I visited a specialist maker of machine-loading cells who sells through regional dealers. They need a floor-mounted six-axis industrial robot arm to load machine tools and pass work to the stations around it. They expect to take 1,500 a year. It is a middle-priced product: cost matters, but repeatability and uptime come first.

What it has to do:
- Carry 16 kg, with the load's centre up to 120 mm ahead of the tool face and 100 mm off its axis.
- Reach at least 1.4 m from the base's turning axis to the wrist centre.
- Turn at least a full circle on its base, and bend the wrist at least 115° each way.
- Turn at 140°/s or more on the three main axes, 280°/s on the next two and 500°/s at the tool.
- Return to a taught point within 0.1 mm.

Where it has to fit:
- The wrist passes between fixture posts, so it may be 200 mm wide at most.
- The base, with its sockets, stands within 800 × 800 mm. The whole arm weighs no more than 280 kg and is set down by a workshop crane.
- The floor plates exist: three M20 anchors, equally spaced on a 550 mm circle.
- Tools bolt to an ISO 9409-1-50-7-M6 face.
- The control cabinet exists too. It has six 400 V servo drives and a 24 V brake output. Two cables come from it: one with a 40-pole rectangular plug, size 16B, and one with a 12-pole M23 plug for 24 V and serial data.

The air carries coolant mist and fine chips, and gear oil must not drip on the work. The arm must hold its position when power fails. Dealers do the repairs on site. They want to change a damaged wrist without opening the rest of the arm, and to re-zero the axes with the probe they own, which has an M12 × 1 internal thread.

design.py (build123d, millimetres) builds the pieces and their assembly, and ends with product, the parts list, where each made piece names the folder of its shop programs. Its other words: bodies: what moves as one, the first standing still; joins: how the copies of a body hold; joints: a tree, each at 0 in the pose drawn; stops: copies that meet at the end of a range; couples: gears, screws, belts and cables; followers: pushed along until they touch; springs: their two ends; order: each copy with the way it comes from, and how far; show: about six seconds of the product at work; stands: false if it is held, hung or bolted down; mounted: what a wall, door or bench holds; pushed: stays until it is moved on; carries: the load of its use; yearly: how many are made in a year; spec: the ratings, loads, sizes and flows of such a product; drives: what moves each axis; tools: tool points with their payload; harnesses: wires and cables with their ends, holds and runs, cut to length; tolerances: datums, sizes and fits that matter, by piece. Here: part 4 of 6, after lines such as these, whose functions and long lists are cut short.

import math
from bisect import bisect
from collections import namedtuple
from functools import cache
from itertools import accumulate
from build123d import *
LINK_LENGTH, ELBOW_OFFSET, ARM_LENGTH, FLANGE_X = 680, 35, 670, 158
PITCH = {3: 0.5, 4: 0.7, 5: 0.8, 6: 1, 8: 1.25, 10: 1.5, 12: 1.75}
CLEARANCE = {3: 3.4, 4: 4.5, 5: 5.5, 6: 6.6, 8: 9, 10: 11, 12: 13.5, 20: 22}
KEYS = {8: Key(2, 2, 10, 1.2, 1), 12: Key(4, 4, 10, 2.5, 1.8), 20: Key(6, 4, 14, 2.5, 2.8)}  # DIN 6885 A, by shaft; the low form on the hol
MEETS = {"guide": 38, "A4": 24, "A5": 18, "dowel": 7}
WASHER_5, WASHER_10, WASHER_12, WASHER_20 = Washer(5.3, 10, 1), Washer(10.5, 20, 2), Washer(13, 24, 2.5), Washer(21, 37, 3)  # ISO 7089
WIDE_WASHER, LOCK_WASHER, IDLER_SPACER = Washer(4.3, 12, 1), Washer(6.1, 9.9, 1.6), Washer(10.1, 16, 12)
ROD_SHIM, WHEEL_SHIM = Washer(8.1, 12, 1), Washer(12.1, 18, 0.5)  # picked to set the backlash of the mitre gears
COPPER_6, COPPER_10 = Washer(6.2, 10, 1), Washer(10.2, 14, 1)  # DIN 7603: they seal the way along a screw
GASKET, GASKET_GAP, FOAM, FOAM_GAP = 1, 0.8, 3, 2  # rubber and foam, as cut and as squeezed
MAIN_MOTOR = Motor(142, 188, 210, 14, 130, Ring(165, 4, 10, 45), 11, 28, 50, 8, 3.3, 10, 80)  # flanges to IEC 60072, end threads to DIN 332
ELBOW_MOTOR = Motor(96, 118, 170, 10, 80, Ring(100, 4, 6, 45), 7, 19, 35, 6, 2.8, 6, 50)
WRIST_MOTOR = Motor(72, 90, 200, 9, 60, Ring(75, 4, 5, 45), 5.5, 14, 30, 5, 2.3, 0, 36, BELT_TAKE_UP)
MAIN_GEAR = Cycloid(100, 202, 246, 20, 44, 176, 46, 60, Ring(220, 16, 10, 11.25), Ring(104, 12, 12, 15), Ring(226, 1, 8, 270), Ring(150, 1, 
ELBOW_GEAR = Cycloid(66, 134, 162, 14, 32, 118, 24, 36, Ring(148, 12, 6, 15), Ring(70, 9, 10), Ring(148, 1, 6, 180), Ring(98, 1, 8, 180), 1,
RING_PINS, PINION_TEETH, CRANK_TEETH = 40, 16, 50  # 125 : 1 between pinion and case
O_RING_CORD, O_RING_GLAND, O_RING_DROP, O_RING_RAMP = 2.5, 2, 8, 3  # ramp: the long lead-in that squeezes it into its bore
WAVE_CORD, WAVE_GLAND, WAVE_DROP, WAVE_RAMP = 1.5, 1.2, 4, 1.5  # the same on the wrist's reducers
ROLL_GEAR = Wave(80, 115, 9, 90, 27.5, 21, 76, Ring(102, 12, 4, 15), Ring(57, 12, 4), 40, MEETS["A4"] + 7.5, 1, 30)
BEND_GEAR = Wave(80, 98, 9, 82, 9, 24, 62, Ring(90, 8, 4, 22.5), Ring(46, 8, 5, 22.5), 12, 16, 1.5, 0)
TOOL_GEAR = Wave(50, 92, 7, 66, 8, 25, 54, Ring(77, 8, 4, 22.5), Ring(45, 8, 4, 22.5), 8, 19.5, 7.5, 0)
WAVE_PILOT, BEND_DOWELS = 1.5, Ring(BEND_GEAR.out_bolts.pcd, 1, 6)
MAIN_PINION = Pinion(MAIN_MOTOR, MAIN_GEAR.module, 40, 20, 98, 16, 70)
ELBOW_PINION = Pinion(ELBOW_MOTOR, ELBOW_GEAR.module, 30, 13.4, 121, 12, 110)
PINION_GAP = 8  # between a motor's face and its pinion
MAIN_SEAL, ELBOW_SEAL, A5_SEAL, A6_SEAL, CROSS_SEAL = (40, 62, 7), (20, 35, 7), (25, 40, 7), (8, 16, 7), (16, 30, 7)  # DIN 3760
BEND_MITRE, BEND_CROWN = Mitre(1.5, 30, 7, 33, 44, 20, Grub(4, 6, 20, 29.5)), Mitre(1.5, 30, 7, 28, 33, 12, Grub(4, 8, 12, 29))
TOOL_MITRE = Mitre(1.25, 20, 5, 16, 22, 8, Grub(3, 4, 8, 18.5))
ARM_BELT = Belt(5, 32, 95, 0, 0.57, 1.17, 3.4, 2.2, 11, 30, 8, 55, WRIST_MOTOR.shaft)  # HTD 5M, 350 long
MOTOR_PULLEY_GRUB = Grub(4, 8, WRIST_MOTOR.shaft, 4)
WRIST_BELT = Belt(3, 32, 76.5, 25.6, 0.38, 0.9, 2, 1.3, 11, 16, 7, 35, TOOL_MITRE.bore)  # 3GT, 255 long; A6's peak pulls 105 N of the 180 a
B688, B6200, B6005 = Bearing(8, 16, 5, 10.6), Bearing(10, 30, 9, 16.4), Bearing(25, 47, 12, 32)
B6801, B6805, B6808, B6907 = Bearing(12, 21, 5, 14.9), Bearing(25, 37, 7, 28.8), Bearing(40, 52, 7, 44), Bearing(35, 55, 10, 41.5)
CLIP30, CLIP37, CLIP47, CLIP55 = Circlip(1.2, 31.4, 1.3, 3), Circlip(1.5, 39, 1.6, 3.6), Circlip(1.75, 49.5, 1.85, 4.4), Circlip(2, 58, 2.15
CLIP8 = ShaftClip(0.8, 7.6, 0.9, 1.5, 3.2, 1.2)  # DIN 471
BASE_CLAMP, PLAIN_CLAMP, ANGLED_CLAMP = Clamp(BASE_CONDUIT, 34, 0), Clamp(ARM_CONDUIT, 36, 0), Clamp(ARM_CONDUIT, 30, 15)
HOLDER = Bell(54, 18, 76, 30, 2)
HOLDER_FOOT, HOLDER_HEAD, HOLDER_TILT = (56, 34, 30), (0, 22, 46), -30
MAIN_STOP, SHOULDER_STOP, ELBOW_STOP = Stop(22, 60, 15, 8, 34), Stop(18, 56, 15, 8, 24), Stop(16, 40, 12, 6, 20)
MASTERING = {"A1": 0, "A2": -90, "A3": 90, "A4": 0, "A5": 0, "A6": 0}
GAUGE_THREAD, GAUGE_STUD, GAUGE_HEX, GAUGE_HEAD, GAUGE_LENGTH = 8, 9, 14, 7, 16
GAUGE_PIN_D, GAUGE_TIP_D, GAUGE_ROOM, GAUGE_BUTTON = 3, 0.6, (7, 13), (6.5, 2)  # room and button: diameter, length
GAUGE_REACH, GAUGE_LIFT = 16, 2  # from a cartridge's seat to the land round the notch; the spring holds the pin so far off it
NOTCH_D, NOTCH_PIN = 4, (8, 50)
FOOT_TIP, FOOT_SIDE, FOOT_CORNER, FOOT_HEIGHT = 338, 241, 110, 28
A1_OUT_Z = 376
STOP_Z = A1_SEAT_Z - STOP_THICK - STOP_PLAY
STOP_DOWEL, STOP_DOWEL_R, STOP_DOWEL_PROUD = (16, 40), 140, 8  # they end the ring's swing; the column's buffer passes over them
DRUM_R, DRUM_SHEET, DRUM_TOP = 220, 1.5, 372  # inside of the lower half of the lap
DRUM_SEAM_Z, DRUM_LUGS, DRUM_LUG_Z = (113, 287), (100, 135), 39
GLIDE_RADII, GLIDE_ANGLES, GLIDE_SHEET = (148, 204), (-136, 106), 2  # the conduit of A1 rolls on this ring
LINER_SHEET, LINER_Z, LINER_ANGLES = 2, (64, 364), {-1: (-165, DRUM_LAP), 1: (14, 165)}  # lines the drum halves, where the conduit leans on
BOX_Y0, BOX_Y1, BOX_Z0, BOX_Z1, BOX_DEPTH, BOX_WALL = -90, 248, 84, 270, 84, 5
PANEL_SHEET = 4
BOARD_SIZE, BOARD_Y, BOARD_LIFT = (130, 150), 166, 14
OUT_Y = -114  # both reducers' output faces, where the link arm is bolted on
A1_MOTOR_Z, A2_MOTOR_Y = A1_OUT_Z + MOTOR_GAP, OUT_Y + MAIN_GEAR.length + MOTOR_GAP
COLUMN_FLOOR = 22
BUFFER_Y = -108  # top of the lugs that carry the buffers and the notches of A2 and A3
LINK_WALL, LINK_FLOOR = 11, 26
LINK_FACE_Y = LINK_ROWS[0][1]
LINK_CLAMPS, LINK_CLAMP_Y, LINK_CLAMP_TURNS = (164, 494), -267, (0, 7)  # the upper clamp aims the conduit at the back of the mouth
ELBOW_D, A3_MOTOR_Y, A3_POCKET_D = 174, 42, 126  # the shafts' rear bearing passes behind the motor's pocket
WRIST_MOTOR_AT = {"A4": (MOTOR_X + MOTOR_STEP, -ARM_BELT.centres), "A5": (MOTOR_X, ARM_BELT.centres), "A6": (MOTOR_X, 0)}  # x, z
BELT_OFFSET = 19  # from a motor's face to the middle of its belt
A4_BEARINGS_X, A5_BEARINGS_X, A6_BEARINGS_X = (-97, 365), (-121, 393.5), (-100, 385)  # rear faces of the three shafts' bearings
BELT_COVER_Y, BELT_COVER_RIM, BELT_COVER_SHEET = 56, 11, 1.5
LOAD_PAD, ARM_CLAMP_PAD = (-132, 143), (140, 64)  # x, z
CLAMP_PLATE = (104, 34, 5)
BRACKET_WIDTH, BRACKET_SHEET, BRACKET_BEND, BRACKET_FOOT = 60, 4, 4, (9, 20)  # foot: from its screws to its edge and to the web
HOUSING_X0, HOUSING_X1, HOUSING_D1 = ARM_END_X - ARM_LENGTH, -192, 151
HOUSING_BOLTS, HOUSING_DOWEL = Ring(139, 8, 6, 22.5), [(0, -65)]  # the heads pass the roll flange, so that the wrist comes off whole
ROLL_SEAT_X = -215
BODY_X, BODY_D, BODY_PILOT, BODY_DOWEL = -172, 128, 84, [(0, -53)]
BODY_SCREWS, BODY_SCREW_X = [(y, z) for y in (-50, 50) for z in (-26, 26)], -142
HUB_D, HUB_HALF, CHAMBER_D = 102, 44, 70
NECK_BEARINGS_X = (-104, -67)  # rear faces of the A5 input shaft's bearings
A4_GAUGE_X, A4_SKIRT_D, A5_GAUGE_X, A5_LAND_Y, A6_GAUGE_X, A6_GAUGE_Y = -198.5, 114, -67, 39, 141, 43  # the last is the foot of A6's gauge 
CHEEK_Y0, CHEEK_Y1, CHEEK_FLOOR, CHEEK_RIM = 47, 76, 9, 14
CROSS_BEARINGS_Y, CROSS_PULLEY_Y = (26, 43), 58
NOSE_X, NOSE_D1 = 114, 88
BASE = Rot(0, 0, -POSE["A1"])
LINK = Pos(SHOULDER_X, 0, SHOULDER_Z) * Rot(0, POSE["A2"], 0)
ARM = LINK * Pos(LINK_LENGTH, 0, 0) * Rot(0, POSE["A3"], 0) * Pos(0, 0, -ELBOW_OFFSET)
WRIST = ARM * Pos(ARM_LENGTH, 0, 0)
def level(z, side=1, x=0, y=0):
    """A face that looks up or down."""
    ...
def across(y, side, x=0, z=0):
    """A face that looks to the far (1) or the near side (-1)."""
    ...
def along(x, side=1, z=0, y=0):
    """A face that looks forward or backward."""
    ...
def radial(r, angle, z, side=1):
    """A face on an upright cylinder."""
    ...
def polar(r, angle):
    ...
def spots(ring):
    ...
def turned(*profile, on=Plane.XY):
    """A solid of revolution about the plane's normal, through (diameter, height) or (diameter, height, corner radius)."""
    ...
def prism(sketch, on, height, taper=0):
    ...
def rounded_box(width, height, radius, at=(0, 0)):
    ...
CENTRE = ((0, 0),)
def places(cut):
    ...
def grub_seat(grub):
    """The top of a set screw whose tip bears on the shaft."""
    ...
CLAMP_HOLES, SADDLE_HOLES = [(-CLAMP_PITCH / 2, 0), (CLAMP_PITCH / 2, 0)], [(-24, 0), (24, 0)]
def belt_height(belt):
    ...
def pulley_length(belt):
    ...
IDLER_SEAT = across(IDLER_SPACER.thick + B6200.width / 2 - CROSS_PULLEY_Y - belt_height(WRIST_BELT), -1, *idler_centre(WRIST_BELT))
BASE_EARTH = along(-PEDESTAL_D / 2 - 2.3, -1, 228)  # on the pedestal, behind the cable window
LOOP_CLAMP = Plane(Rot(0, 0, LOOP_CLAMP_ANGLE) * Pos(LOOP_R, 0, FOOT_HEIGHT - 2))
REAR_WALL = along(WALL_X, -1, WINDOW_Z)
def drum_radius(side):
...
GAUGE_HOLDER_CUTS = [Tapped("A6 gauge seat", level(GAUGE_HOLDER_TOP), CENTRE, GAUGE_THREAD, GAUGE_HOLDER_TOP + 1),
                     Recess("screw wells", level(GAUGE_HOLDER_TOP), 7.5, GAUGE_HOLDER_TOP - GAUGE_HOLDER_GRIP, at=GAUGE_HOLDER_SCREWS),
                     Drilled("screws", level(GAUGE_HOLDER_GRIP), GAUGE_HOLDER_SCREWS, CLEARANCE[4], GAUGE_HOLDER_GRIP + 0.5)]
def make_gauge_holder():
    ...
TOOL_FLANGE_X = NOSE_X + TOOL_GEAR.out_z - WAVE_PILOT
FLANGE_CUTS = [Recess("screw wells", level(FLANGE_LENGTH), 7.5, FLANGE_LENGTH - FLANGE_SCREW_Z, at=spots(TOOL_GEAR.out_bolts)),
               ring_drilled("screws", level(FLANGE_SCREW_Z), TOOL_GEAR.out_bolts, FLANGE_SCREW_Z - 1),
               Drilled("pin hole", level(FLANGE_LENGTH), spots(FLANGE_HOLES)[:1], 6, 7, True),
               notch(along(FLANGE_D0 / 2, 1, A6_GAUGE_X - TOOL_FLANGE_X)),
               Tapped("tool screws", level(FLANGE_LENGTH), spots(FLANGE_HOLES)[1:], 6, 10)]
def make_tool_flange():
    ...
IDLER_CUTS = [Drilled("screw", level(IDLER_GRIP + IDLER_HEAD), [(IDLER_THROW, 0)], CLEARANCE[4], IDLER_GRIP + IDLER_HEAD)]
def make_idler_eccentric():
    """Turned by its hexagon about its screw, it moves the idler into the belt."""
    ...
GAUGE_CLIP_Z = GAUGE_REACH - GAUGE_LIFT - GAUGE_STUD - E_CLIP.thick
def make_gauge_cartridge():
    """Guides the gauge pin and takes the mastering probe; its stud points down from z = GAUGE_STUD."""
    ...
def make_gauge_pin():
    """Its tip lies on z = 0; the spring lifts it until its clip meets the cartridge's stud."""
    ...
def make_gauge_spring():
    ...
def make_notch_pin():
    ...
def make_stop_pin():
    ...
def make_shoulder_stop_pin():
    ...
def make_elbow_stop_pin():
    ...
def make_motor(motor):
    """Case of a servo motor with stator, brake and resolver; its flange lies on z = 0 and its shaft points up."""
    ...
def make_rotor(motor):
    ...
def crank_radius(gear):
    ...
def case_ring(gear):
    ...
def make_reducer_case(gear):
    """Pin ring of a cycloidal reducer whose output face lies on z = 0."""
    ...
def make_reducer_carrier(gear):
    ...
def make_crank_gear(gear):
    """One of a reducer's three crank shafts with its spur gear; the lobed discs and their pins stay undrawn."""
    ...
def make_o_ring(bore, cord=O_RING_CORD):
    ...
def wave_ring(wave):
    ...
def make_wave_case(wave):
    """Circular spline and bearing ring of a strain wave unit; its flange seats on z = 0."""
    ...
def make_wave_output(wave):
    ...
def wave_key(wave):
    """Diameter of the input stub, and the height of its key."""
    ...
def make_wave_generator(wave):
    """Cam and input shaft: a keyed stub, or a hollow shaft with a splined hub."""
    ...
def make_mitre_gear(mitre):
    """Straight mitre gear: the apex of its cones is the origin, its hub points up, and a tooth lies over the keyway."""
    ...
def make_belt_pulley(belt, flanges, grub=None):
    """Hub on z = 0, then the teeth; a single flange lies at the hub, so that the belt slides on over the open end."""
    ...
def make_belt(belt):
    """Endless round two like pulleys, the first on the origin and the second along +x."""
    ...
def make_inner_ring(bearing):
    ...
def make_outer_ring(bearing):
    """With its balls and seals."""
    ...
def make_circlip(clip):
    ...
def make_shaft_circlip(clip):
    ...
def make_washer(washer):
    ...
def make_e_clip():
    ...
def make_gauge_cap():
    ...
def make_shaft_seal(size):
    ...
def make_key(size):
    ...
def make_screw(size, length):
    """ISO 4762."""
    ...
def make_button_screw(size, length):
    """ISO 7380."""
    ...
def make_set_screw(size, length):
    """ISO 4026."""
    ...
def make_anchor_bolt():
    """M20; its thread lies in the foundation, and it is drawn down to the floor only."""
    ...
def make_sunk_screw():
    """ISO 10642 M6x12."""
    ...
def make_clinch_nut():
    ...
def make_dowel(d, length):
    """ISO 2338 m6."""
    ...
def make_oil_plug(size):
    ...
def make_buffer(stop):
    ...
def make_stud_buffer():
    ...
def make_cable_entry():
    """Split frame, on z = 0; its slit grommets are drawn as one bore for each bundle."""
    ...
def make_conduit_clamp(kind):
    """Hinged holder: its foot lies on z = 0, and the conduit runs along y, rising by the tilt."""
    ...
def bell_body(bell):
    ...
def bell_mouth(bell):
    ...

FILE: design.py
def make_conduit_holder():
    """Hinged sliding holder: its foot lies on z = 0, and the conduit runs along y."""
    head = Plane(HOLDER_HEAD, x_dir=(1, 0, 0), z_dir=(0, *polar(1, HOLDER_TILT))).location
    with BuildPart() as holder:
        add(prism(rounded_box(*HOLDER_FOOT[:2], 5), Plane.XY, HOLDER_FOOT[2]))
        add(head * bell_body(HOLDER))
        add(head * bell_mouth(HOLDER), mode=Mode.SUBTRACT)
        with Locations(level(0, -1)), Locations(*CLAMP_HOLES):
            Hole(3, 11)
    return holder.part


def make_drum_liner(side):
    r, (first, last), (low, high) = drum_radius(side), LINER_ANGLES[side], LINER_Z
    with BuildPart() as liner:
        add(sector([(r - LINER_SHEET, low), (r, low), (r, high), (r - LINER_SHEET, high)], first, last - first))
        if side < 0:  # punched for the clinch nuts
            with Locations(*[radial(r, 0, z) for z in DRUM_SEAM_Z]):
                Cylinder(8, 8, mode=Mode.SUBTRACT)
    return liner.part


CABLE_CLAMP_D, CABLE_CLAMP_HEIGHT = 23, 24


@cache
def make_cable_clamp():
    """Saddle for cables that run along y."""
    with BuildPart() as clamp:
        with BuildSketch(Plane.XZ):
            Rectangle(60, 6, align=(Align.CENTER, Align.MIN))
            Rectangle(24, CABLE_CLAMP_HEIGHT, align=(Align.CENTER, Align.MIN))
            with Locations((0, CABLE_CLAMP_HEIGHT)):
                Circle(CABLE_CLAMP_D / 2 + 4)
                Circle(CABLE_CLAMP_D / 2, mode=Mode.SUBTRACT)
        extrude(amount=9, both=True)
        with Locations(*SADDLE_HOLES):
            Hole(CLEARANCE[5] / 2)
    return clamp.part


@cache
def make_motor_socket():
    """Bulkhead housing, size 16B, with its locking pins; it lies on the panel at z = 0."""
    with BuildPart() as housing:
        add(prism(rounded_box(44, 113, 4), level(0), 4))
        add(prism(rounded_box(43, 92, 4), level(0), 28))
        with Locations(*[Location((0, y, 19), (0, 90, 0)) for y in (-24, 24)]):
            Cylinder(3, 53)
        add(prism(rounded_box(35, 82, 2), level(10), 18), mode=Mode.SUBTRACT)
        with Locations(*CONNECTOR_HOLES):
            Hole(CLEARANCE[4] / 2)
    return housing.part


@cache
def make_motor_insert():
    return prism(rounded_box(34, 80, 2), level(-16), 16)


@cache
def make_data_socket():
    """M23 flange socket; it lies on the panel at z = 0."""
    with BuildPart() as socket:
        add(prism(rounded_box(32, 32, 3), level(0), 3))
        add(turned((0, -12), (19.6, -12), (19.6, 0), (23, 0), (23, 20), (19, 20), (19, 8), (0, 8)))
        with Locations(*DATA_SOCKET_HOLES):
            Hole(CLEARANCE[3] / 2)
    return socket.part


# ================================================================ where everything sits
def seats(frame, cuts, name, lift=0):
    """Places over all holes of the features of that name."""
    return [frame * place * Pos(0, 0, lift) for cut in cuts if cut.name == name for place in places(cut)]


def ring_seats(frame, ring, lift, flip=False):
    return [frame * Pos(x, y, lift) * Rot(180 * flip, 0, 0) for x, y in spots(ring)]


def crank_seats(frame, gear):
    """The three cranks, each turned into mesh with the pinion."""
    return [frame * Pos(*polar(crank_radius(gear), angle), -gear.length / 2) * Rot(0, 0, angle + 180 + (angle * PINION_TEETH - 180) / CRANK_TEETH) for angle in (0, 120, 240)]


def key_seats(frame, shaft):
    return [frame * key_floor(*seat).location for seat in shaft.keys]


def clamp_screw_seats(clamp, grip):
    return [clamp * Pos(x, y, -grip) * FLIP for x, y in CLAMP_HOLES]


COLUMN, FLIP = Location(), Rot(180, 0, 0)
A1_CASE, A1_CARRIER = BASE * Pos(0, 0, A1_OUT_Z), Pos(0, 0, A1_OUT_Z)
A2_CASE, A2_CARRIER = shoulder(OUT_Y, -1).location, LINK * across(OUT_Y, -1).location
A3_CASE, A3_CARRIER = ARM * elbow(OUT_Y, -1).location, LINK * across(OUT_Y, -1, LINK_LENGTH).location
A4_UNIT, A5_UNIT, A6_UNIT = (WRIST * plane.location for plane in (along(ROLL_SEAT_X), across(HUB_HALF, 1), along(NOSE_X)))
MOTORS = {"A1": Pos(0, 0, A1_MOTOR_Z) * Rot(0, 180, 0), "A2": shoulder(A2_MOTOR_Y, -1).location * Rot(0, 0, 180),
          "A3": ARM * elbow(A3_MOTOR_Y, -1).location * Rot(0, 0, 90), **{axis: ARM * along(x, 1, z).location for axis, (x, z) in WRIST_MOTOR_AT.items()}}
ROTORS = {"A1": MOTORS["A1"], "A2": LINK * across(A2_MOTOR_Y, -1).location, "A3": LINK * across(A3_MOTOR_Y, -1, LINK_LENGTH).location}  # turned into mesh
MOTOR_OF = {"A1": MAIN_MOTOR, "A2": MAIN_MOTOR, "A3": ELBOW_MOTOR, "A4": WRIST_MOTOR, "A5": WRIST_MOTOR, "A6": WRIST_MOTOR}
CROSS_TURN, MITRE_TURN, CROWN_TURN = 180 / WRIST_BELT.teeth, 180 / TOOL_MITRE.teeth, 180 / BEND_CROWN.teeth  # half a tooth each
A5_GENERATOR, A6_GENERATOR = A5_UNIT * Rot(0, 0, CROWN_TURN), A6_UNIT * Rot(0, 0, MITRE_TURN)
A5_TURN = Rot(0, 0, 180)  # the pinion's set screw faces the open side of the gear chamber
ROD_TURN = Rot(0, 0, CROSS_TURN - MITRE_TURN)
A4_SHAFT, A5_SHAFT, A6_SHAFT = ARM * along(A4_TUBE_X[0]).location, ARM * along(A5_TUBE_X[0]).location, ARM * along(A6_ROD_X[0]).location * ROD_TURN
A5_STUB, A6_STUB = WRIST * along(A5_INPUT_X[0]).location * A5_TURN, WRIST * along(A6_INPUT_X[0]).location * ROD_TURN
BEARING_SHIELD, A5_HUB = ARM * along(SHIELD_X).location, ARM * along(A5_PULLEY_X).location
CROSS_AXES = [WRIST * across(0, -1).location * Rot(0, 0, CROSS_TURN), WRIST * across(0, -1, WRIST_BELT.centres).location]
CROSS_BEARINGS = [axis * Pos(0, 0, y) for axis in CROSS_AXES for y in CROSS_BEARINGS_Y]
IDLER = WRIST * IDLER_SEAT.location
MOTOR_PULLEYS = [MOTORS[axis] * Pos(0, 0, BELT_OFFSET - belt_height(ARM_BELT)) for axis in ("A4", "A5")]
WRIST_PULLEYS = [axis * Pos(0, 0, CROSS_PULLEY_Y) for axis in CROSS_AXES]
A4_HUB, A6_HUB = ARM * along(A4_PULLEY_X).location, ARM * along(COUPLING_X).location * ROD_TURN
A5_PINION, A5_WHEEL = WRIST * along(0).location * A5_TURN * FLIP, WRIST * across(0, 1).location * Rot(0, 0, CROWN_TURN)
A6_WHEEL = WRIST * along(WRIST_BELT.centres).location * Rot(0, 0, MITRE_TURN)
ANCHOR_SEATS = seats(BASE, BASE_CUTS, "anchor seats")
TRAILING_STOP = BASE * Rot(0, 0, 180) * Pos(0, 0, STOP_Z)
BOX = BASE * REAR_WALL.location
PANEL, BOARD = BOX * Pos(0, 0, BOX_DEPTH + FOAM_GAP), BOX * Pos(-BOARD_Y, BOX_MIDDLE[1], BOARD_LIFT)
ENTRY = BOX * Rot(0, 180, 0)
BELT_LID, UNDER_COVER = ARM * BELT_PAD.offset(GASKET_GAP).location, Pos(0, 0, -(GASKET + GASKET_GAP) / 2)
CHEEK, HOUSING, ROLL, GAUGE_HOLDER = (WRIST * plane.location for plane in (across(CHEEK_Y0, 1), along(HOUSING_X0), along(ROLL_FLANGE_X), across(A6_GAUGE_Y, 1, A6_GAUGE_X)))
COVERS = [WRIST * across(side * (CHEEK_Y1 + GASKET_GAP), side).location for side in (-1, 1)]
PLATE, BRACKET, SADDLE = ARM * Pos(ARM_CLAMP_PAD[0], 0, ARM_CLAMP_PAD[1]), ARM * LEDGE.location, TUB_CLAMP.location
CLAMPS = [BASE * LOOP_CLAMP.location, UNDER_CLAMP.location, OVER_CLAMP.location,
          *(LINK * across(LINK_CLAMP_Y, 1, x).location * Rot(0, 0, 90 - turn) for x, turn in zip(LINK_CLAMPS, LINK_CLAMP_TURNS)), BRACKET * BRACKET_CLAMP]
CLAMP_KINDS = {"Base conduit clamp": (BASE_CLAMP, (1, 2)), "Conduit clamp": (PLAIN_CLAMP, (3, 4)), "Loop clamp": (ANGLED_CLAMP, (5, 6))}  # their numbers along the way
BUFFERS = {"Stop": seats(COLUMN, STOP_SOCKETS[:1], "stop pins"), "Shoulder stop": seats(COLUMN, STOP_SOCKETS[1:], "stop pins"), "Elbow stop": seats(ARM, ARM_CUTS, "stop pins")}
WRIST_BUFFERS = seats(WRIST, WRIST_BODY_JIG_CUTS, "buffer")
GAUGES = [seats(frame, cuts, f"{axis} gauge seat")[0]
          for axis, frame, cuts in zip(MASTERING, (COLUMN, LINK, LINK, HOUSING, CHEEK, GAUGE_HOLDER),
                                       (COLUMN_CUTS, LINK_CUTS, LINK_CUTS, HOUSING_CUTS, CHEEK_CUTS, GAUGE_HOLDER_CUTS))]
GAUGE_PINS = [place * Pos(0, 0, GAUGE_LIFT - GAUGE_REACH) for place in GAUGES]
NOTCHES = [*seats(BASE, BASE_JIG_CUTS, "notch pin"), ring_seats(A2_CASE, MAIN_GEAR.case_dowels, OUT_Y - BUFFER_Y)[0],  # that of A2 is also its reducer's dowel
           *seats(ARM, ARM_CUTS, "notch pin", A3_NOTCH_PROUD)]
PLUGS = seats(BASE, BASE_JIG_CUTS, "oil drain") + seats(COLUMN, COLUMN_CUTS, "A2 oil") + seats(ARM, ARM_CUTS, "A3 oil") + seats(COLUMN, COLUMN_CUTS, "A1 oil")
WRIST_PLUGS = seats(WRIST, WRIST_BODY_JIG_CUTS + SWING_JIG_CUTS, "oil")
Dowels = namedtuple("Dowels", "d length hosts")  # hosts: each copy that they are pressed into, with the places of their middles
DOWELS = {
    "Dowel": Dowels(6, 20, {"Swing housing-1": seats(WRIST, SWING_CUTS, "cheek dowels"), "Swing cheek-1": ring_seats(A5_UNIT, BEND_DOWELS, BEND_GEAR.out_z),
                            "Arm housing-1": seats(ARM, ARM_CUTS, "A3 reducer dowels") + seats(ARM, ARM_CUTS, "wrist dowel", MEETS["dowel"] - 10),
                            "Roll flange-1": seats(ROLL, ROLL_FLANGE_CUTS, "dowel")}),
    "Reducer dowel": Dowels(8, 24, {"Base frame-1": seats(BASE, BASE_CUTS, "reducer dowels"), "Elbow reducer carrier-1": ring_seats(A3_CARRIER, ELBOW_GEAR.out_dowels, 0)}),
    "Carrier dowel": Dowels(10, 24, {f"Main reducer carrier-{k}": ring_seats(frame, MAIN_GEAR.out_dowels, 0) for k, frame in enumerate((A1_CARRIER, A2_CARRIER), 1)}),
    "Stop dowel": Dowels(*STOP_DOWEL, {"Base frame-1": seats(BASE, BASE_CUTS, "stop dowels", STOP_DOWEL_PROUD - STOP_DOWEL[1] / 2)}),
}
SEAM = [BASE * radial(DRUM_R, 0, z).location for z in DRUM_SEAM_Z]
BEARINGS = {"A4 tube bearing": (B6907, [ARM * along(x).location for x in A4_BEARINGS_X]),
            "A5 tube bearing": (B6805, [ARM * along(x).location for x in A5_BEARINGS_X]),
            "Rod bearing": (B6801, [ARM * along(x).location for x in A6_BEARINGS_X]),
            "A5 input bearing": (B6005, [WRIST * along(x).location for x in NECK_BEARINGS_X]),
            "A6 input bearing": (B688, [WRIST * along(x).location for x in (A6_INPUT_BEARING_X, A5_INPUT_X[1] - B688.width)]),
            "Cross bearing": (B6200, CROSS_BEARINGS),
            "Idler bearing": (B6200, [IDLER * Pos(0, 0, IDLER_SPACER.thick)]),
            "Support bearing": (B6808, [WRIST * across(-TRUNNION_Y, 1).location])}

Screws = namedtuple("Screws", "size length body at standard finish washer grade", defaults=["ISO4762", "blackened steel", None, ""])
STRONG = " 10.9"  # the property class of the screws that carry a joint
ORANGE, BLACK = "#ff5c00 paint", "#141a16 paint"
EARTH_LUG = 0.8
EARTHS = {"box": seats(BOX, BOX_JIG_CUTS, "earth screws"), "panel": [PANEL * Pos(*PANEL_EARTH_AT) * FLIP], "base": [BASE * BASE_EARTH.location],
          "column": [COLUMN_EARTH.location], "link": [LINK * LINK_EARTH.location], "arm": [ARM * ARM_EARTH.location]}


def set_screw(grub, body, hub):
    return Screws(grub.size, grub.length, body, [hub * grub_seat(grub).location], "ISO4026")


def earth_screw(name, body, length=10):
    return Screws(6, length, body, [seat * Pos(0, 0, EARTH_LUG) for seat in EARTHS[name]], finish="zinc steel", washer=LOCK_WASHER)


def pinion_screw(pinion, axis, ring):
    return Screws(pinion.motor.end_thread, pinion.screw_length, f"{axis} rotor", [MOTORS[axis] * Pos(0, 0, PINION_GAP + pinion.length)], washer=ring)


# All screws but the earth screws go in with thread lock, which is not listed as a join
SCREWS = {
    "A1 case screw": Screws(10, 40, "base", ring_seats(A1_CASE, MAIN_GEAR.case_bolts, -MAIN_GEAR.flange_top), grade=STRONG),
    "Drum screw": Screws(6, 12, "base", seats(BASE, BASE_JIG_CUTS, "drum screw", DRUM_SHEET), "ISO7380", "zinc steel"),
    "Seam screw": Screws(6, 8, "base", [place * Pos(0, 0, 2 * DRUM_SHEET) for place in SEAM], "ISO7380", "zinc steel"),
    "Box screw": Screws(6, 16, "base", seats(BASE, BASE_JIG_CUTS, "box screws", BOX_WALL), washer=COPPER_6),
    "Entry screw": Screws(5, 16, "base", seats(BOX, BOX_CUTS, "entry screw seats"), finish="zinc steel"),
    "Box earth screw": earth_screw("box", "base"),
    "Panel earth screw": earth_screw("panel", "base", 8),
    "Base earth screw": earth_screw("base", "base"),
    "Column earth screw": earth_screw("column", "column"),
    "Link earth screw": earth_screw("link", "link arm"),
    "Arm earth screw": earth_screw("arm", "arm"),
    "Board screw": Screws(3, 8, "base", [BOARD * Pos(x, y, 1.6) for x, y in BOARD_HOLES], "ISO7380", "zinc steel"),
    "Panel screw": Screws(4, 16, "base", seats(BOX, BOX_CUTS, "panel screws", FOAM_GAP + PANEL_SHEET), "ISO7380", "zinc steel"),
    "Motor socket screw": Screws(4, 8, "base", seats(PANEL, PANEL_CUTS, "motor socket", 4), "ISO7380", "zinc steel"),
    "Data socket screw": Screws(3, 8, "base", seats(PANEL, PANEL_CUTS, "data socket", 3), "ISO7380", "zinc steel"),
    "Loop clamp screw": Screws(6, 16, "base", clamp_screw_seats(CLAMPS[0], 8)),

    "Glide ring screw": Screws(4, 8, "base", seats(BASE, BASE_JIG_CUTS, "glide ring", GLIDE_SHEET), "ISO7380", "zinc steel"),
    "A1 carrier screw": Screws(12, 40, "column", ring_seats(A1_CARRIER, MAIN_GEAR.out_bolts, COLUMN_FLOOR), washer=WASHER_12, grade=STRONG),
    "A1 motor screw": Screws(10, 30, "column", seats(COLUMN, COLUMN_CUTS, "A1 motor screws", MAIN_MOTOR.flange)),
    "A1 pinion screw": pinion_screw(MAIN_PINION, "A1", COPPER_10),
    "Under clamp screw": Screws(6, 25, "column", clamp_screw_seats(CLAMPS[1], 15)),
    "Over clamp screw": Screws(6, 25, "column", clamp_screw_seats(CLAMPS[2], 15)),
    "Tub clamp screw": Screws(5, 16, "column", seats(COLUMN, COLUMN_CUTS, "cable clamp", 6)),
    "A2 case screw": Screws(10, 45, "column", ring_seats(A2_CASE, MAIN_GEAR.case_bolts, -MAIN_GEAR.flange_top), finish=ORANGE, grade=STRONG),
    "A2 motor screw": Screws(10, 30, "column", seats(COLUMN, COLUMN_CUTS, "A2 motor screws", MAIN_MOTOR.flange)),
    "A2 pinion screw": pinion_screw(MAIN_PINION, "A2", COPPER_10),
    "A2 carrier screw": Screws(12, 45, "link arm", ring_seats(A2_CARRIER, MAIN_GEAR.out_bolts, LINK_FLOOR), finish=ORANGE, washer=WASHER_12, grade=STRONG),
    "A3 carrier screw": Screws(10, 40, "link arm", ring_seats(A3_CARRIER, ELBOW_GEAR.out_bolts, LINK_FLOOR), finish=ORANGE, washer=WASHER_10, grade=STRONG),
    "Link clamp screw": Screws(6, 25, "link arm", [place for clamp in CLAMPS[3:5] for place in clamp_screw_seats(clamp, LINK_CLAMP_Y - LINK_FACE_Y - 0.25)], "ISO7380", "zinc steel"),
    "A3 case screw": Screws(6, 35, "arm", ring_seats(A3_CASE, ELBOW_GEAR.case_bolts, -ELBOW_GEAR.flange_top), finish=ORANGE, grade=STRONG),
    "A3 motor screw": Screws(6, 20, "arm", seats(ARM, ARM_CUTS, "A3 motor screws", ELBOW_MOTOR.flange)),
    "A3 pinion screw": pinion_screw(ELBOW_PINION, "A3", COPPER_6),
    "Plate screw": Screws(6, 16, "arm", seats(ARM, ARM_CUTS, "clamp plate", CLAMP_PLATE[2]), "ISO7380", ORANGE),
    "Bracket screw": Screws(6, 16, "arm", seats(ARM, ARM_CUTS, "loop bracket", BRACKET_SHEET)),
    "Bracket clamp screw": Screws(6, 12, "arm", clamp_screw_seats(CLAMPS[5], BRACKET_SHEET)),
    "Belt cover screw": Screws(4, 10, "arm", seats(ARM, ARM_CUTS, "belt cover", GASKET_GAP + BELT_COVER_SHEET), "ISO7380", "zinc steel"),
    "Shield screw": Screws(4, 12, "arm", seats(BEARING_SHIELD, SHIELD.cuts, "screws")),
    **{f"{axis} motor screw": Screws(5, 20, "arm", ring_seats(MOTORS[axis], WRIST_MOTOR.bolts, -WRIST_MOTOR.flange, True), washer=WASHER_5) for axis in WRIST_MOTOR_AT},
    "Housing screw": Screws(6, 60, "arm", ring_seats(HOUSING, HOUSING_BOLTS, HOUSING_SCREW_Z), grade=STRONG),
    "A4 case screw": Screws(4, 20, "arm", ring_seats(A4_UNIT, ROLL_GEAR.case_bolts, ROLL_GEAR.flange_t), grade=STRONG),
    "A4 output screw": Screws(4, 35, "wrist", seats(ROLL, ROLL_FLANGE_CUTS, "output screws"), grade=STRONG),
    "Body screw": Screws(6, 40, "wrist", seats(ROLL, ROLL_FLANGE_CUTS, "body screws", BODY_SCREW_X - BODY_X), finish=ORANGE, grade=STRONG),
    "A5 case screw": Screws(4, 20, "wrist", ring_seats(A5_UNIT, BEND_GEAR.case_bolts, BEND_GEAR.flange_t), grade=STRONG),
    "A5 output screw": Screws(5, 16, "fork", seats(CHEEK, CHEEK_CUTS, "output screws"), grade=STRONG),
    "Cheek screw": Screws(6, 30, "fork", seats(CHEEK, CHEEK_CUTS, "bridge screws"), grade=STRONG),
    "Near cover screw": Screws(4, 12, "fork", seats(COVERS[0], COVER_CUTS, "screws"), finish=ORANGE),
    "Far cover screw": Screws(4, 12, "fork", seats(COVERS[1], COVER_CUTS, "screws"), finish=ORANGE),
    "A6 case screw": Screws(4, 25, "fork", ring_seats(A6_UNIT, TOOL_GEAR.case_bolts, TOOL_GEAR.flange_t + NOSE_SCREW_Z), grade=STRONG),
    "Flange screw": Screws(4, 20, "flange", seats(WRIST * along(TOOL_FLANGE_X).location, FLANGE_CUTS, "screws"), grade=STRONG),
    "Gauge holder screw": Screws(4, 12, "fork", seats(GAUGE_HOLDER, GAUGE_HOLDER_CUTS, "screws")),
    "Keeper screw": Screws(4, 8, "fork", seats(WRIST, SWING_CUTS, "keeper screws"), "ISO7380", "zinc steel", WIDE_WASHER),
    "Idler screw": Screws(4, 30, "fork", seats(IDLER, IDLER_CUTS, "screw")),
    "A4 motor set screw": set_screw(MOTOR_PULLEY_GRUB, "A4 rotor", MOTOR_PULLEYS[0]),
    "A5 motor set screw": set_screw(MOTOR_PULLEY_GRUB, "A5 rotor", MOTOR_PULLEYS[1]),
    "A6 motor set screw": set_screw(COUPLING_GRUB, "A6 rotor", A6_HUB),
    "A4 pulley set screw": set_screw(A4_PULLEY_GRUB, "A4 shaft", A4_HUB),
    "A5 pulley set screw": set_screw(A5_PULLEY_GRUB, "A5 shaft", A5_HUB),
    "A5 pinion set screw": set_screw(BEND_MITRE.grub, "A5 shaft", A5_PINION),
    "A5 wheel set screw": set_screw(BEND_CROWN.grub, "A5 input", A5_WHEEL),
    "A6 wheel set screw": set_screw(TOOL_MITRE.grub, "A6 input", A6_WHEEL),
    **{f"{end} gear set screw": set_screw(TOOL_MITRE.grub, f"A6 cross shaft {k + 1}", CROSS_AXES[k]) for k, end in enumerate(("Rear", "Front"))},
    **{f"{end} pulley screw": Screws(4, 8, f"A6 cross shaft {k + 1}", [WRIST_PULLEYS[k] * Pos(0, 0, pulley_length(WRIST_BELT))], "ISO7380", "zinc steel", WIDE_WASHER)
       for k, end in enumerate(("Rear", "Front"))},
}
WASHERS = {name.replace("screw", "washer"): kind for name, kind in SCREWS.items() if kind.washer}


def screws(name):
    kind = SCREWS[name]
    screw = {"ISO4762": make_screw, "ISO7380": make_button_screw, "ISO4026": make_set_screw}[kind.standard](kind.size, kind.length)
    return [place * Pos(0, 0, kind.washer.thick if kind.washer else 0) * screw for place in kind.at]


def washers(name):
    return [place * make_washer(WASHERS[name].washer) for place in WASHERS[name].at]


def dowels(name):
    kind = DOWELS[name]
    return [place * Pos(0, 0, -kind.length / 2) * make_dowel(kind.d, kind.length) for at in kind.hosts.values() for place in at]


def clamps(name):
    kind, numbers = CLAMP_KINDS[name]
    return [CLAMPS[n - 1] * make_conduit_clamp(kind) for n in numbers]


def rings(name, make_ring):
    bearing, at = BEARINGS[name]
    return [place * make_ring(bearing) for place in at]


if __name__ == "__main__":
    assembly = Compound(children=[
        BASE * make_base_frame(),  # Base frame-1
        *[place * make_washer(WASHER_20) for place in ANCHOR_SEATS],  # Anchor washer
        *[place * Pos(0, 0, WASHER_20.thick) * make_anchor_bolt() for place in ANCHOR_SEATS],  # Anchor bolt
        BASE * make_inner_drum_cover(),  # Inner drum cover-1
        BASE * make_outer_drum_cover(),  # Outer drum cover-1
        BASE * make_drum_liner(-1),  # Inner drum liner-1
        BASE * make_drum_liner(1),  # Outer drum liner-1
        *[place * FLIP * make_clinch_nut() for place in SEAM],  # Clinch nut
        TRAILING_STOP * make_trailing_stop(),  # Trailing stop-1
        BASE * Pos(0, 0, FOOT_HEIGHT) * make_glide_ring(),  # Glide ring-1
        BOX * make_junction_box(),  # Junction box-1
        ENTRY * make_cable_entry(),  # Cable entry-1
        PANEL * Pos(0, 0, -(FOAM + FOAM_GAP) / 2) * make_panel_gasket(),  # Panel gasket-1
        BOARD * make_resolver_board(),  # Resolver board-1
        PANEL * make_connector_panel(),  # Connector panel-1
        PANEL * Pos(*MOTOR_SOCKET_AT, PANEL_SHEET) * make_motor_socket(),  # Motor socket-1
        PANEL * Pos(*MOTOR_SOCKET_AT, PANEL_SHEET) * make_motor_insert(),  # Motor insert-1
        PANEL * Pos(*DATA_SOCKET_AT, PANEL_SHEET) * make_data_socket(),  # Data socket-1
        COLUMN * make_rotating_column(),  # Rotating column-1
        LINK * make_link_arm(),  # Link arm-1
        ARM * make_arm_housing(),  # Arm housing-1
        BELT_LID * UNDER_COVER * make_belt_cover_gasket(),  # Belt cover gasket-1
        BELT_LID * make_belt_cover(),  # Belt cover-1
        *[place * make_reducer_case(MAIN_GEAR) for place in (A1_CASE, A2_CASE)],  # Main reducer case
        *[place * make_reducer_carrier(MAIN_GEAR) for place in (A1_CARRIER, A2_CARRIER)],  # Main reducer carrier
        *[place * make_crank_gear(MAIN_GEAR) for frame in (A1_CARRIER, A2_CARRIER) for place in crank_seats(frame, MAIN_GEAR)],  # Main reducer crank
        *[place * Pos(0, 0, -MAIN_GEAR.seat - O_RING_DROP) * make_o_ring(case_ring(MAIN_GEAR)) for place in (A1_CASE, A2_CASE)],  # Main O-ring
        *[place * Pos(0, 0, O_RING_GLAND / 2) * make_o_ring(MAIN_GEAR.face_ring) for place in (A1_CARRIER, A2_CARRIER)],  # Main face O-ring
        *[plane.location * make_shaft_seal(MAIN_SEAL) for plane in (level(A1_SEAL_Z, -1), shoulder(A2_SEAL_Y, -1))],  # Main shaft seal
        *[MOTORS[axis] * make_motor(MAIN_MOTOR) for axis in ("A1", "A2")],  # Main motor
        *[ROTORS[axis] * make_rotor(MAIN_MOTOR) for axis in ("A1", "A2")],  # Main rotor
        *[ROTORS[axis] * Pos(0, 0, PINION_GAP) * make_main_pinion() for axis in ("A1", "A2")],  # Main pinion
        A3_CASE * make_reducer_case(ELBOW_GEAR),  # Elbow reducer case-1
        A3_CARRIER * make_reducer_carrier(ELBOW_GEAR),  # Elbow reducer carrier-1
        *[place * make_crank_gear(ELBOW_GEAR) for place in crank_seats(A3_CARRIER, ELBOW_GEAR)],  # Elbow reducer crank
        A3_CASE * Pos(0, 0, -ELBOW_GEAR.seat - O_RING_DROP) * make_o_ring(case_ring(ELBOW_GEAR)),  # Elbow O-ring-1
        A3_CARRIER * Pos(0, 0, O_RING_GLAND / 2) * make_o_ring(ELBOW_GEAR.face_ring),  # Elbow face O-ring-1
        ARM * elbow(A3_FLOOR_Y + ELBOW_SEAL[2], -1).location * make_shaft_seal(ELBOW_SEAL),  # Elbow shaft seal-1
        MOTORS["A3"] * make_motor(ELBOW_MOTOR),  # Elbow motor-1
        ROTORS["A3"] * make_rotor(ELBOW_MOTOR),  # Elbow rotor-1
        ROTORS["A3"] * Pos(0, 0, PINION_GAP) * make_elbow_pinion(),  # Elbow pinion-1
        *[MOTORS[axis] * make_motor(WRIST_MOTOR) for axis in WRIST_MOTOR_AT],  # Wrist motor
        *[place * make_rotor(WRIST_MOTOR) for place in (MOTORS["A4"], MOTORS["A5"], MOTORS["A6"] * ROD_TURN)],  # Wrist rotor
        *[place * make_belt_pulley(ARM_BELT, 1, MOTOR_PULLEY_GRUB) for place in MOTOR_PULLEYS],  # Motor pulley
        *[MOTORS[axis] * Pos(0, 0, BELT_OFFSET) * Rot(0, 0, turn) * make_belt(ARM_BELT) for axis, turn in (("A4", 90), ("A5", -90))],  # Arm belt
        A4_HUB * make_a4_pulley(),  # A4 pulley-1
        *[place * make_circlip(CLIP37) for place in seats(A4_HUB, A4_PULLEY.cuts, "circlip groove")],  # Pulley circlip
        A5_HUB * make_a5_pulley(),  # A5 pulley-1
        A6_HUB * make_coupling(),  # Coupling-1
        A4_SHAFT * make_a4_tube(),  # A4 tube-1
        A5_SHAFT * make_a5_tube(),  # A5 tube-1
        A6_SHAFT * make_a6_rod(),  # A6 rod-1
        ARM * along(A4_BEARINGS_X[1] + B6907.width).location * make_a4_sleeve(),  # A4 sleeve-1
        ARM * along(A5_BEARINGS_X[1] + B6805.width).location * make_a5_sleeve(),  # A5 sleeve-1
        ARM * along(A6_BEARINGS_X[1] + B6801.width).location * ROD_TURN * make_a6_sleeve(),  # A6 sleeve-1
        BEARING_SHIELD * make_bearing_shield(),  # Bearing shield-1
        *[place * make_circlip(CLIP55) for place in seats(BEARING_SHIELD, SHIELD.cuts, "circlip groove")],  # Shield circlip
        A5_STUB * make_a5_input_shaft(),  # A5 input shaft-1
        A6_STUB * make_a6_input_shaft(),  # A6 input shaft-1
        WRIST * along(NECK_SEAL_X + 1).location * make_shaft_seal((A5_LAND, *A5_SEAL[1:])),  # A5 shaft seal-1
        WRIST * along(A6_INPUT_BEARING_X - A6_SEAL[2] - FLOAT).location * make_shaft_seal((A6_LAND, *A6_SEAL[1:])),  # A6 shaft seal-1
        WRIST * along(A5_INPUT_X[1]).location * make_washer(ROD_SHIM),  # Rod shim-1
        A6_STUB * Pos(0, 0, A6_CLIP_Z) * make_shaft_circlip(CLIP8),  # Rod circlip-1
        *[place * make_key(KEYS[BEND_MITRE.bore]) for place in key_seats(A5_STUB, A5_INPUT)],  # Key
        *[place * make_key(KEYS[TOOL_MITRE.bore]) for place in key_seats(A6_STUB, A6_INPUT)],  # Small key
        HOUSING * make_wrist_housing(),  # Wrist housing-1
        A4_UNIT * make_wave_case(ROLL_GEAR),  # A4 reducer case-1
        A4_UNIT * make_wave_output(ROLL_GEAR),  # A4 reducer output-1
        A4_UNIT * make_wave_generator(ROLL_GEAR),  # A4 wave generator-1
        ROLL * make_roll_flange(),  # Roll flange-1
        WRIST * make_wrist_body(),  # Wrist body-1
        A5_PINION * make_mitre_gear(BEND_MITRE),  # A5 mitre pinion-1
        A5_WHEEL * make_mitre_gear(BEND_CROWN),  # A5 mitre wheel-1
        A5_WHEEL * Pos(0, 0, BEND_CROWN.back) * make_washer(WHEEL_SHIM),  # Wheel shim-1
        A5_UNIT * Pos(0, 0, -WAVE_DROP) * make_o_ring(wave_ring(BEND_GEAR), WAVE_CORD),  # A5 O-ring-1
        A6_UNIT * Pos(0, 0, -WAVE_DROP) * make_o_ring(wave_ring(TOOL_GEAR), WAVE_CORD),  # A6 O-ring-1
        A5_UNIT * make_wave_case(BEND_GEAR),  # A5 reducer case-1
        A5_UNIT * make_wave_output(BEND_GEAR),  # A5 reducer output-1
        A5_GENERATOR * make_wave_generator(BEND_GEAR),  # A5 wave generator-1
        A5_GENERATOR * key_floor(*wave_key(BEND_GEAR)).location * make_key(KEYS[BEND_GEAR.shaft]),  # Wheel key-1
        WRIST * make_swing_housing(),  # Swing housing-1
        CHEEK * make_swing_cheek(),  # Swing cheek-1
        *[place * make_wrist_cover() for place in COVERS],  # Wrist cover
        *[place * UNDER_COVER * make_wrist_cover_gasket() for place in COVERS],  # Wrist cover gasket
        *[axis * Pos(0, 0, CROSS_START) * make_cross_shaft() for axis in CROSS_AXES],  # Cross shaft
        *[axis * Pos(0, 0, CROSS_BEARINGS_Y[1]) * FLIP * make_shaft_seal(CROSS_SEAL) for axis in CROSS_AXES],  # Cross shaft seal
        *[place * make_key(KEYS[TOOL_MITRE.bore]) for axis in CROSS_AXES for place in key_seats(axis * Pos(0, 0, CROSS_START), CROSS_SHAFT)],  # Small key
        *[axis * make_mitre_gear(TOOL_MITRE) for axis in CROSS_AXES],  # A6 mitre gear
        WRIST * along(0).location * ROD_TURN * FLIP * make_mitre_gear(TOOL_MITRE),  # A6 mitre gear-3
        A6_WHEEL * make_mitre_gear(TOOL_MITRE),  # A6 mitre gear-4
        WRIST_PULLEYS[0] * make_belt_pulley(WRIST_BELT, 2),  # Wrist pulley-1
        WRIST_PULLEYS[1] * make_belt_pulley(WRIST_BELT, 0),  # Plain wrist pulley-1
        IDLER * make_washer(IDLER_SPACER),  # Idler spacer-1
        IDLER * make_idler_eccentric(),  # Idler eccentric-1
        WRIST * across(-CROSS_PULLEY_Y - belt_height(WRIST_BELT), -1).location * make_belt(WRIST_BELT),  # Wrist belt-1
        *[axis * Pos(0, 0, CROSS_BEARINGS_Y[1] + B6200.width) * make_circlip(CLIP30) for axis in CROSS_AXES],  # Cross circlip
        *[place * make_circlip(CLIP47) for place in seats(WRIST, WRIST_BODY_CUTS, "input circlip groove")],  # Tube circlip
        A6_UNIT * make_wave_case(TOOL_GEAR),  # A6 reducer case-1
        A6_UNIT * make_wave_output(TOOL_GEAR),  # A6 reducer output-1
        A6_GENERATOR * make_wave_generator(TOOL_GEAR),  # A6 wave generator-1
        A6_GENERATOR * key_floor(*wave_key(TOOL_GEAR)).location * make_key(KEYS[TOOL_GEAR.shaft]),  # Small key-6
        WRIST * along(NOSE_RING_X).location * make_nose_ring(),  # Nose ring-1
        GAUGE_HOLDER * make_gauge_holder(),  # Gauge holder-1

        WRIST * along(TOOL_FLANGE_X).location * make_tool_flange(),  # Tool flange-1
        *[place * Pos(0, 0, -MAIN_STOP.depth) * make_stop_pin() for place in BUFFERS["Stop"]],  # Stop pin
        *[place * make_buffer(MAIN_STOP) for place in BUFFERS["Stop"]],  # Stop buffer
        *[place * Pos(0, 0, -SHOULDER_STOP.depth) * make_shoulder_stop_pin() for place in BUFFERS["Shoulder stop"]],  # Shoulder stop pin
        *[place * make_buffer(SHOULDER_STOP) for place in BUFFERS["Shoulder stop"]],  # Shoulder stop buffer
        *[place * Pos(0, 0, -ELBOW_STOP.depth) * make_elbow_stop_pin() for place in BUFFERS["Elbow stop"]],  # Elbow stop pin
        *[place * make_buffer(ELBOW_STOP) for place in BUFFERS["Elbow stop"]],  # Elbow stop buffer
        *[place * make_stud_buffer() for place in WRIST_BUFFERS],  # Wrist buffer
        *[place * Pos(0, 0, -GAUGE_STUD) * make_gauge_cartridge() for place in GAUGES],  # Gauge cartridge
        *[place * make_gauge_pin() for place in GAUGE_PINS],  # Gauge pin
        *[place * Pos(0, 0, GAUGE_CLIP_Z) * make_e_clip() for place in GAUGE_PINS],  # Gauge clip
        *[place * Pos(0, 0, GAUGE_LENGTH - GAUGE_ROOM[1]) * make_gauge_spring() for place in GAUGES],  # Gauge spring
        *[place * Pos(0, 0, GAUGE_HEAD) * make_gauge_cap() for place in GAUGES],  # Gauge cap
        *[place * Pos(0, 0, -NOTCH_PIN[1]) * make_notch_pin() for place in NOTCHES],  # Notch pin
        *[place * make_oil_plug(10) for place in PLUGS],  # Oil plug
        *[place * make_oil_plug(8) for place in WRIST_PLUGS],  # Wrist oil plug
        *dowels("Dowel"),  # Dowel
        *dowels("Reducer dowel"),  # Reducer dowel
        *dowels("Carrier dowel"),  # Carrier dowel
        *dowels("Stop dowel"),  # Stop dowel
        *clamps("Loop clamp"),  # Loop clamp
        *clamps("Conduit clamp"),  # Conduit clamp
        *clamps("Base conduit clamp"),  # Base conduit clamp
        PLATE * make_clamp_plate(),  # Clamp plate-1
        PLATE * HOLDER_SEAT * make_conduit_holder(),  # Conduit holder-1
        *[place * make_sunk_screw() for place in clamp_screw_seats(PLATE * HOLDER_SEAT, CLAMP_PLATE[2])],  # Sunk screw
        BRACKET * make_loop_bracket(),  # Loop bracket-1
        SADDLE * make_cable_clamp(),  # Cable clamp-1
        *rings("A4 tube bearing", make_inner_ring),  # A4 tube bearing inner ring
        *rings("A4 tube bearing", make_outer_ring),  # A4 tube bearing outer ring
        *rings("A5 tube bearing", make_inner_ring),  # A5 tube bearing inner ring
        *rings("A5 tube bearing", make_outer_ring),  # A5 tube bearing outer ring
        *rings("A5 input bearing", make_inner_ring),  # A5 input bearing inner ring
        *rings("A5 input bearing", make_outer_ring),  # A5 input bearing outer ring
        *rings("A6 input bearing", make_inner_ring),  # A6 input bearing inner ring
        *rings("A6 input bearing", make_outer_ring),  # A6 input bearing outer ring
        *rings("Rod bearing", make_inner_ring),  # Rod bearing inner ring
        *rings("Rod bearing", make_outer_ring),  # Rod bearing outer ring
        *rings("Cross bearing", make_inner_ring),  # Cross bearing inner ring
        *rings("Cross bearing", make_outer_ring),  # Cross bearing outer ring
        *rings("Idler bearing", make_inner_ring),  # Idler bearing inner ring
        *rings("Idler bearing", make_outer_ring),  # Idler bearing outer ring
        *rings("Support bearing", make_inner_ring),  # Support bearing inner ring
        *rings("Support bearing", make_outer_ring),  # Support bearing outer ring
        *screws("A1 case screw"),  # A1 case screw
        *screws("Drum screw"),  # Drum screw
        *screws("Seam screw"),  # Seam screw
        *screws("Box screw"),  # Box screw
        *screws("Entry screw"),  # Entry screw
        *screws("Belt cover screw"),  # Belt cover screw
        *screws("Shield screw"),  # Shield screw
        *screws("Board screw"),  # Board screw
        *screws("Panel screw"),  # Panel screw
        *screws("Motor socket screw"),  # Motor socket screw
        *screws("Data socket screw"),  # Data socket screw
        *screws("Loop clamp screw"),  # Loop clamp screw
        *screws("A1 carrier screw"),  # A1 carrier screw
        *screws("A1 motor screw"),  # A1 motor screw
        *screws("A1 pinion screw"),  # A1 pinion screw
        *screws("Under clamp screw"),  # Under clamp screw
        *screws("Over clamp screw"),  # Over clamp screw
        *screws("Tub clamp screw"),  # Tub clamp screw
        *screws("A2 case screw"),  # A2 case screw
        *screws("A2 motor screw"),  # A2 motor screw
        *screws("A2 pinion screw"),  # A2 pinion screw
        *screws("A2 carrier screw"),  # A2 carrier screw
        *screws("A3 carrier screw"),  # A3 carrier screw
        *screws("Link clamp screw"),  # Link clamp screw
        *screws("A3 case screw"),  # A3 case screw
        *screws("A3 motor screw"),  # A3 motor screw
        *screws("A3 pinion screw"),  # A3 pinion screw
        *screws("Plate screw"),  # Plate screw
        *screws("Bracket screw"),  # Bracket screw
        *screws("Bracket clamp screw"),  # Bracket clamp screw
        *screws("Housing screw"),  # Housing screw
        *screws("A4 case screw"),  # A4 case screw
        *screws("A4 output screw"),  # A4 output screw
        *screws("Body screw"),  # Body screw
        *screws("A5 case screw"),  # A5 case screw
        *screws("A5 output screw"),  # A5 output screw
        *screws("Cheek screw"),  # Cheek screw
        *screws("Near cover screw"),  # Near cover screw
        *screws("Far cover screw"),  # Far cover screw
        *screws("A6 case screw"),  # A6 case screw
        *screws("Flange screw"),  # Flange screw
        *screws("Gauge holder screw"),  # Gauge holder screw
        *screws("A4 motor screw"),  # A4 motor screw
        *screws("A5 motor screw"),  # A5 motor screw
        *screws("A6 motor screw"),  # A6 motor screw
        *screws("Base earth screw"),  # Base earth screw
        *screws("Column earth screw"),  # Column earth screw
        *screws("Arm earth screw"),  # Arm earth screw
        *screws("Link earth screw"),  # Link earth screw
        *screws("Box earth screw"),  # Box earth screw
        *screws("Panel earth screw"),  # Panel earth screw
        *screws("Keeper screw"),  # Keeper screw
        *screws("Idler screw"),  # Idler screw
        *screws("A4 motor set screw"),  # A4 motor set screw
        *screws("A5 motor set screw"),  # A5 motor set screw
        *screws("A6 motor set screw"),  # A6 motor set screw
        *screws("A4 pulley set screw"),  # A4 pulley set screw
        *screws("A5 pulley set screw"),  # A5 pulley set screw
        *screws("A5 pinion set screw"),  # A5 pinion set screw
        *screws("A5 wheel set screw"),  # A5 wheel set screw
        *screws("A6 wheel set screw"),  # A6 wheel set screw
        *screws("Rear gear set screw"),  # Rear gear set screw
        *screws("Front gear set screw"),  # Front gear set screw
        *screws("Rear pulley screw"),  # Rear pulley screw
        *screws("Front pulley screw"),  # Front pulley screw
        *screws("Glide ring screw"),  # Glide ring screw
        *washers("Rear pulley washer"),  # Rear pulley washer
        *washers("Front pulley washer"),  # Front pulley washer
        *washers("A1 carrier washer"),  # A1 carrier washer
        *washers("A2 carrier washer"),  # A2 carrier washer
        *washers("A3 carrier washer"),  # A3 carrier washer
        *washers("A1 pinion washer"),  # A1 pinion washer
        *washers("A2 pinion washer"),  # A2 pinion washer
        *washers("A3 pinion washer"),  # A3 pinion washer
        *washers("Keeper washer"),  # Keeper washer
        *washers("Base earth washer"),  # Base earth washer
        *washers("Column earth washer"),  # Column earth washer
        *washers("Arm earth washer"),  # Arm earth washer
        *washers("Link earth washer"),  # Link earth washer
        *washers("Box earth washer"),  # Box earth washer
        *washers("Panel earth washer"),  # Panel earth washer
        *washers("Box washer"),  # Box washer
        *washers("A4 motor washer"),  # A4 motor washer
        *washers("A5 motor washer"),  # A5 motor washer
        *washers("A6 motor washer"),  # A6 motor washer
    ])


# ================================================================ the product
def point(frame, x=0, y=0, z=0):
    return [round(v, 3) for v in (frame * Pos(x, y, z)).position]


def way(frame, x=0, y=0, z=1):
    return [round(v, 6) for v in ((frame * Pos(x, y, z)).position - frame.position).normalized()]


def copies(name, *numbers):
    return [f"{name}-{k}" for k in numbers or range(1, len((SCREWS | WASHERS)[name].at) + 1)]


def made(name, material, finish, **more):
    return {name: {"folder": name.lower().replace(" ", "_"), "material": material, "finish": finish, **more}}


def bought(what, material, finish, grams, **more):
    return {"bought": what, "material": material, "finish": finish, "grams": grams, **more}


def threads(at, size, z0, z1, male=False, pitch=None):
    return [{"male": male, "d": size, "pitch": pitch or PITCH[size], "from": [x, y, z0], "to": [x, y, z1]} for x, y in at]


def grub_threads(grub):
    return [{"male": False, "d": grub.size, "pitch": PITCH[grub.size], "from": [-grub.bore / 2 - grub.length, 0, grub.z], "to": [-grub.bore / 2, 0, grub.z]}]


def shaft_seal(size, grams):
    return bought("rotary shaft seal {} x {} x {}, type A, nbr".format(*size), "rubber", "black rubber", grams)


def motor_pieces(name, motor, rating, case_grams, rotor_grams):
    what = f"AC servo motor 400 V {rating}, with 24 V spring brake and resolver" + ", flange with slots" * bool(motor.slot)
    end = {"threads": threads(CENTRE, motor.end_thread, motor.shaft_length, motor.shaft_length - 22)} if motor.end_thread else {}
    return {f"{name} motor": bought(what, "aluminium and steel", "#222a2e paint", case_grams), f"{name} rotor": bought(what, "steel", "bright steel", rotor_grams, **end)}


def cycloid_pieces(name, gear, seal, rating, grams):
    what = f"cycloidal reducer with spur stage and main bearings, 125 to 1, {rating} N m"
    out = threads(spots(gear.out_bolts), gear.out_bolts.size, 0, -1.8 * gear.out_bolts.size)
    return {f"{name} reducer case": bought(what, "hardened steel", ORANGE, grams[0]),
            f"{name} reducer carrier": bought(what, "hardened steel", "ground steel", grams[1], threads=out),
            f"{name} reducer crank": bought(what, "hardened steel", "grey steel", grams[2]),
            f"{name} O-ring": {"bought": f"ORING {case_ring(gear)}x{O_RING_CORD}", "material": "rubber NBR"},
            f"{name} face O-ring": {"bought": f"ORING {gear.face_ring}x{O_RING_CORD}", "material": "rubber NBR"},
            f"{name} shaft seal": shaft_seal(seal, grams[3])}


def wave_pieces(axis, wave, size, rating, finish, grams):
    what = f"strain wave reducer, {size} with crossed roller bearing, {wave.ratio} to 1, {rating} N m"
    out = threads(spots(wave.out_bolts), wave.out_bolts.size, wave.out_z, wave.out_z - 11)
    return {f"{axis} reducer case": bought(what, "alloy steel", finish, grams[0]),
            f"{axis} reducer output": bought(what, "bearing steel", "bright steel", grams[1], threads=out),
            f"{axis} wave generator": bought(what, "alloy steel", "grey steel", grams[2])}


# The seats take up to 12 um of a bearing's clearance, so they are C3, and the 688 is C4 (14 to 29 um)
BEARING_NAMES = {**{size: f"deep groove ball bearing {code}-2RS {'C4' if size is B688 else 'C3'}, {size.bore} x {size.outer} x {size.width}"
                    for size, code in ((B688, 688), (B6200, 6200), (B6005, 6005), (B6801, 6801), (B6805, 6805))},
                 B6907: "thin section bearing 35 x 55 x 10, radial, 2RS, greased for life, clearance C3, 9.6 kN",
                 B6808: "thin section bearing 40 x 52 x 7, radial, 2RS, greased for life, clearance C3, 3.4 kN"}
WASHER_NAMES = {WASHER_5: {"bought": "ISO7089 M5"}, WASHER_10: {"bought": "ISO7089 M10"}, WASHER_12: {"bought": "ISO7089 M12"},
                WIDE_WASHER: bought("large or penny washer ISO7093 M4, 12 x 1, zinc steel", "mild steel", "zinc steel", 0.77),
                LOCK_WASHER: bought("spring lock washer M6, DIN 7980, square section, 6.1 x 9.9 x 1.6", "spring steel", "zinc steel", 0.58),
                COPPER_10: bought("flat sealing ring DIN 7603 10 x 14 x 1, copper, for M10", "copper", "copper", 0.65),
                COPPER_6: bought("flat sealing ring DIN 7603 6 x 10 x 1, copper, for M6", "copper", "copper", 0.43)}
CAST = "aluminium A356"  # the foundry delivers those that carry load in temper T6: solution-treated, quenched and aged
PIECES = {
    **made("Base frame", "ductile iron", ORANGE),
    **made("Inner drum cover", "steel DC01", BLACK),
    **made("Outer drum cover", "steel DC01", BLACK),
    **made("Trailing stop", "wear steel 450 HB", "blackened steel"),
    **made("Stop pin", "alloy steel 42CrMo4", "blackened steel"),
    **made("Shoulder stop pin", "alloy steel 42CrMo4", "blackened steel"),
    **made("Elbow stop pin", "alloy steel 42CrMo4", "blackened steel"),
    **made("Glide ring", "acetal (POM)", "black plastic"),
    **made("Panel gasket", "foam", "black rubber"),
    **made("Belt cover", "steel DC01", ORANGE),
    **made("Belt cover gasket", "rubber NBR", "black rubber"),
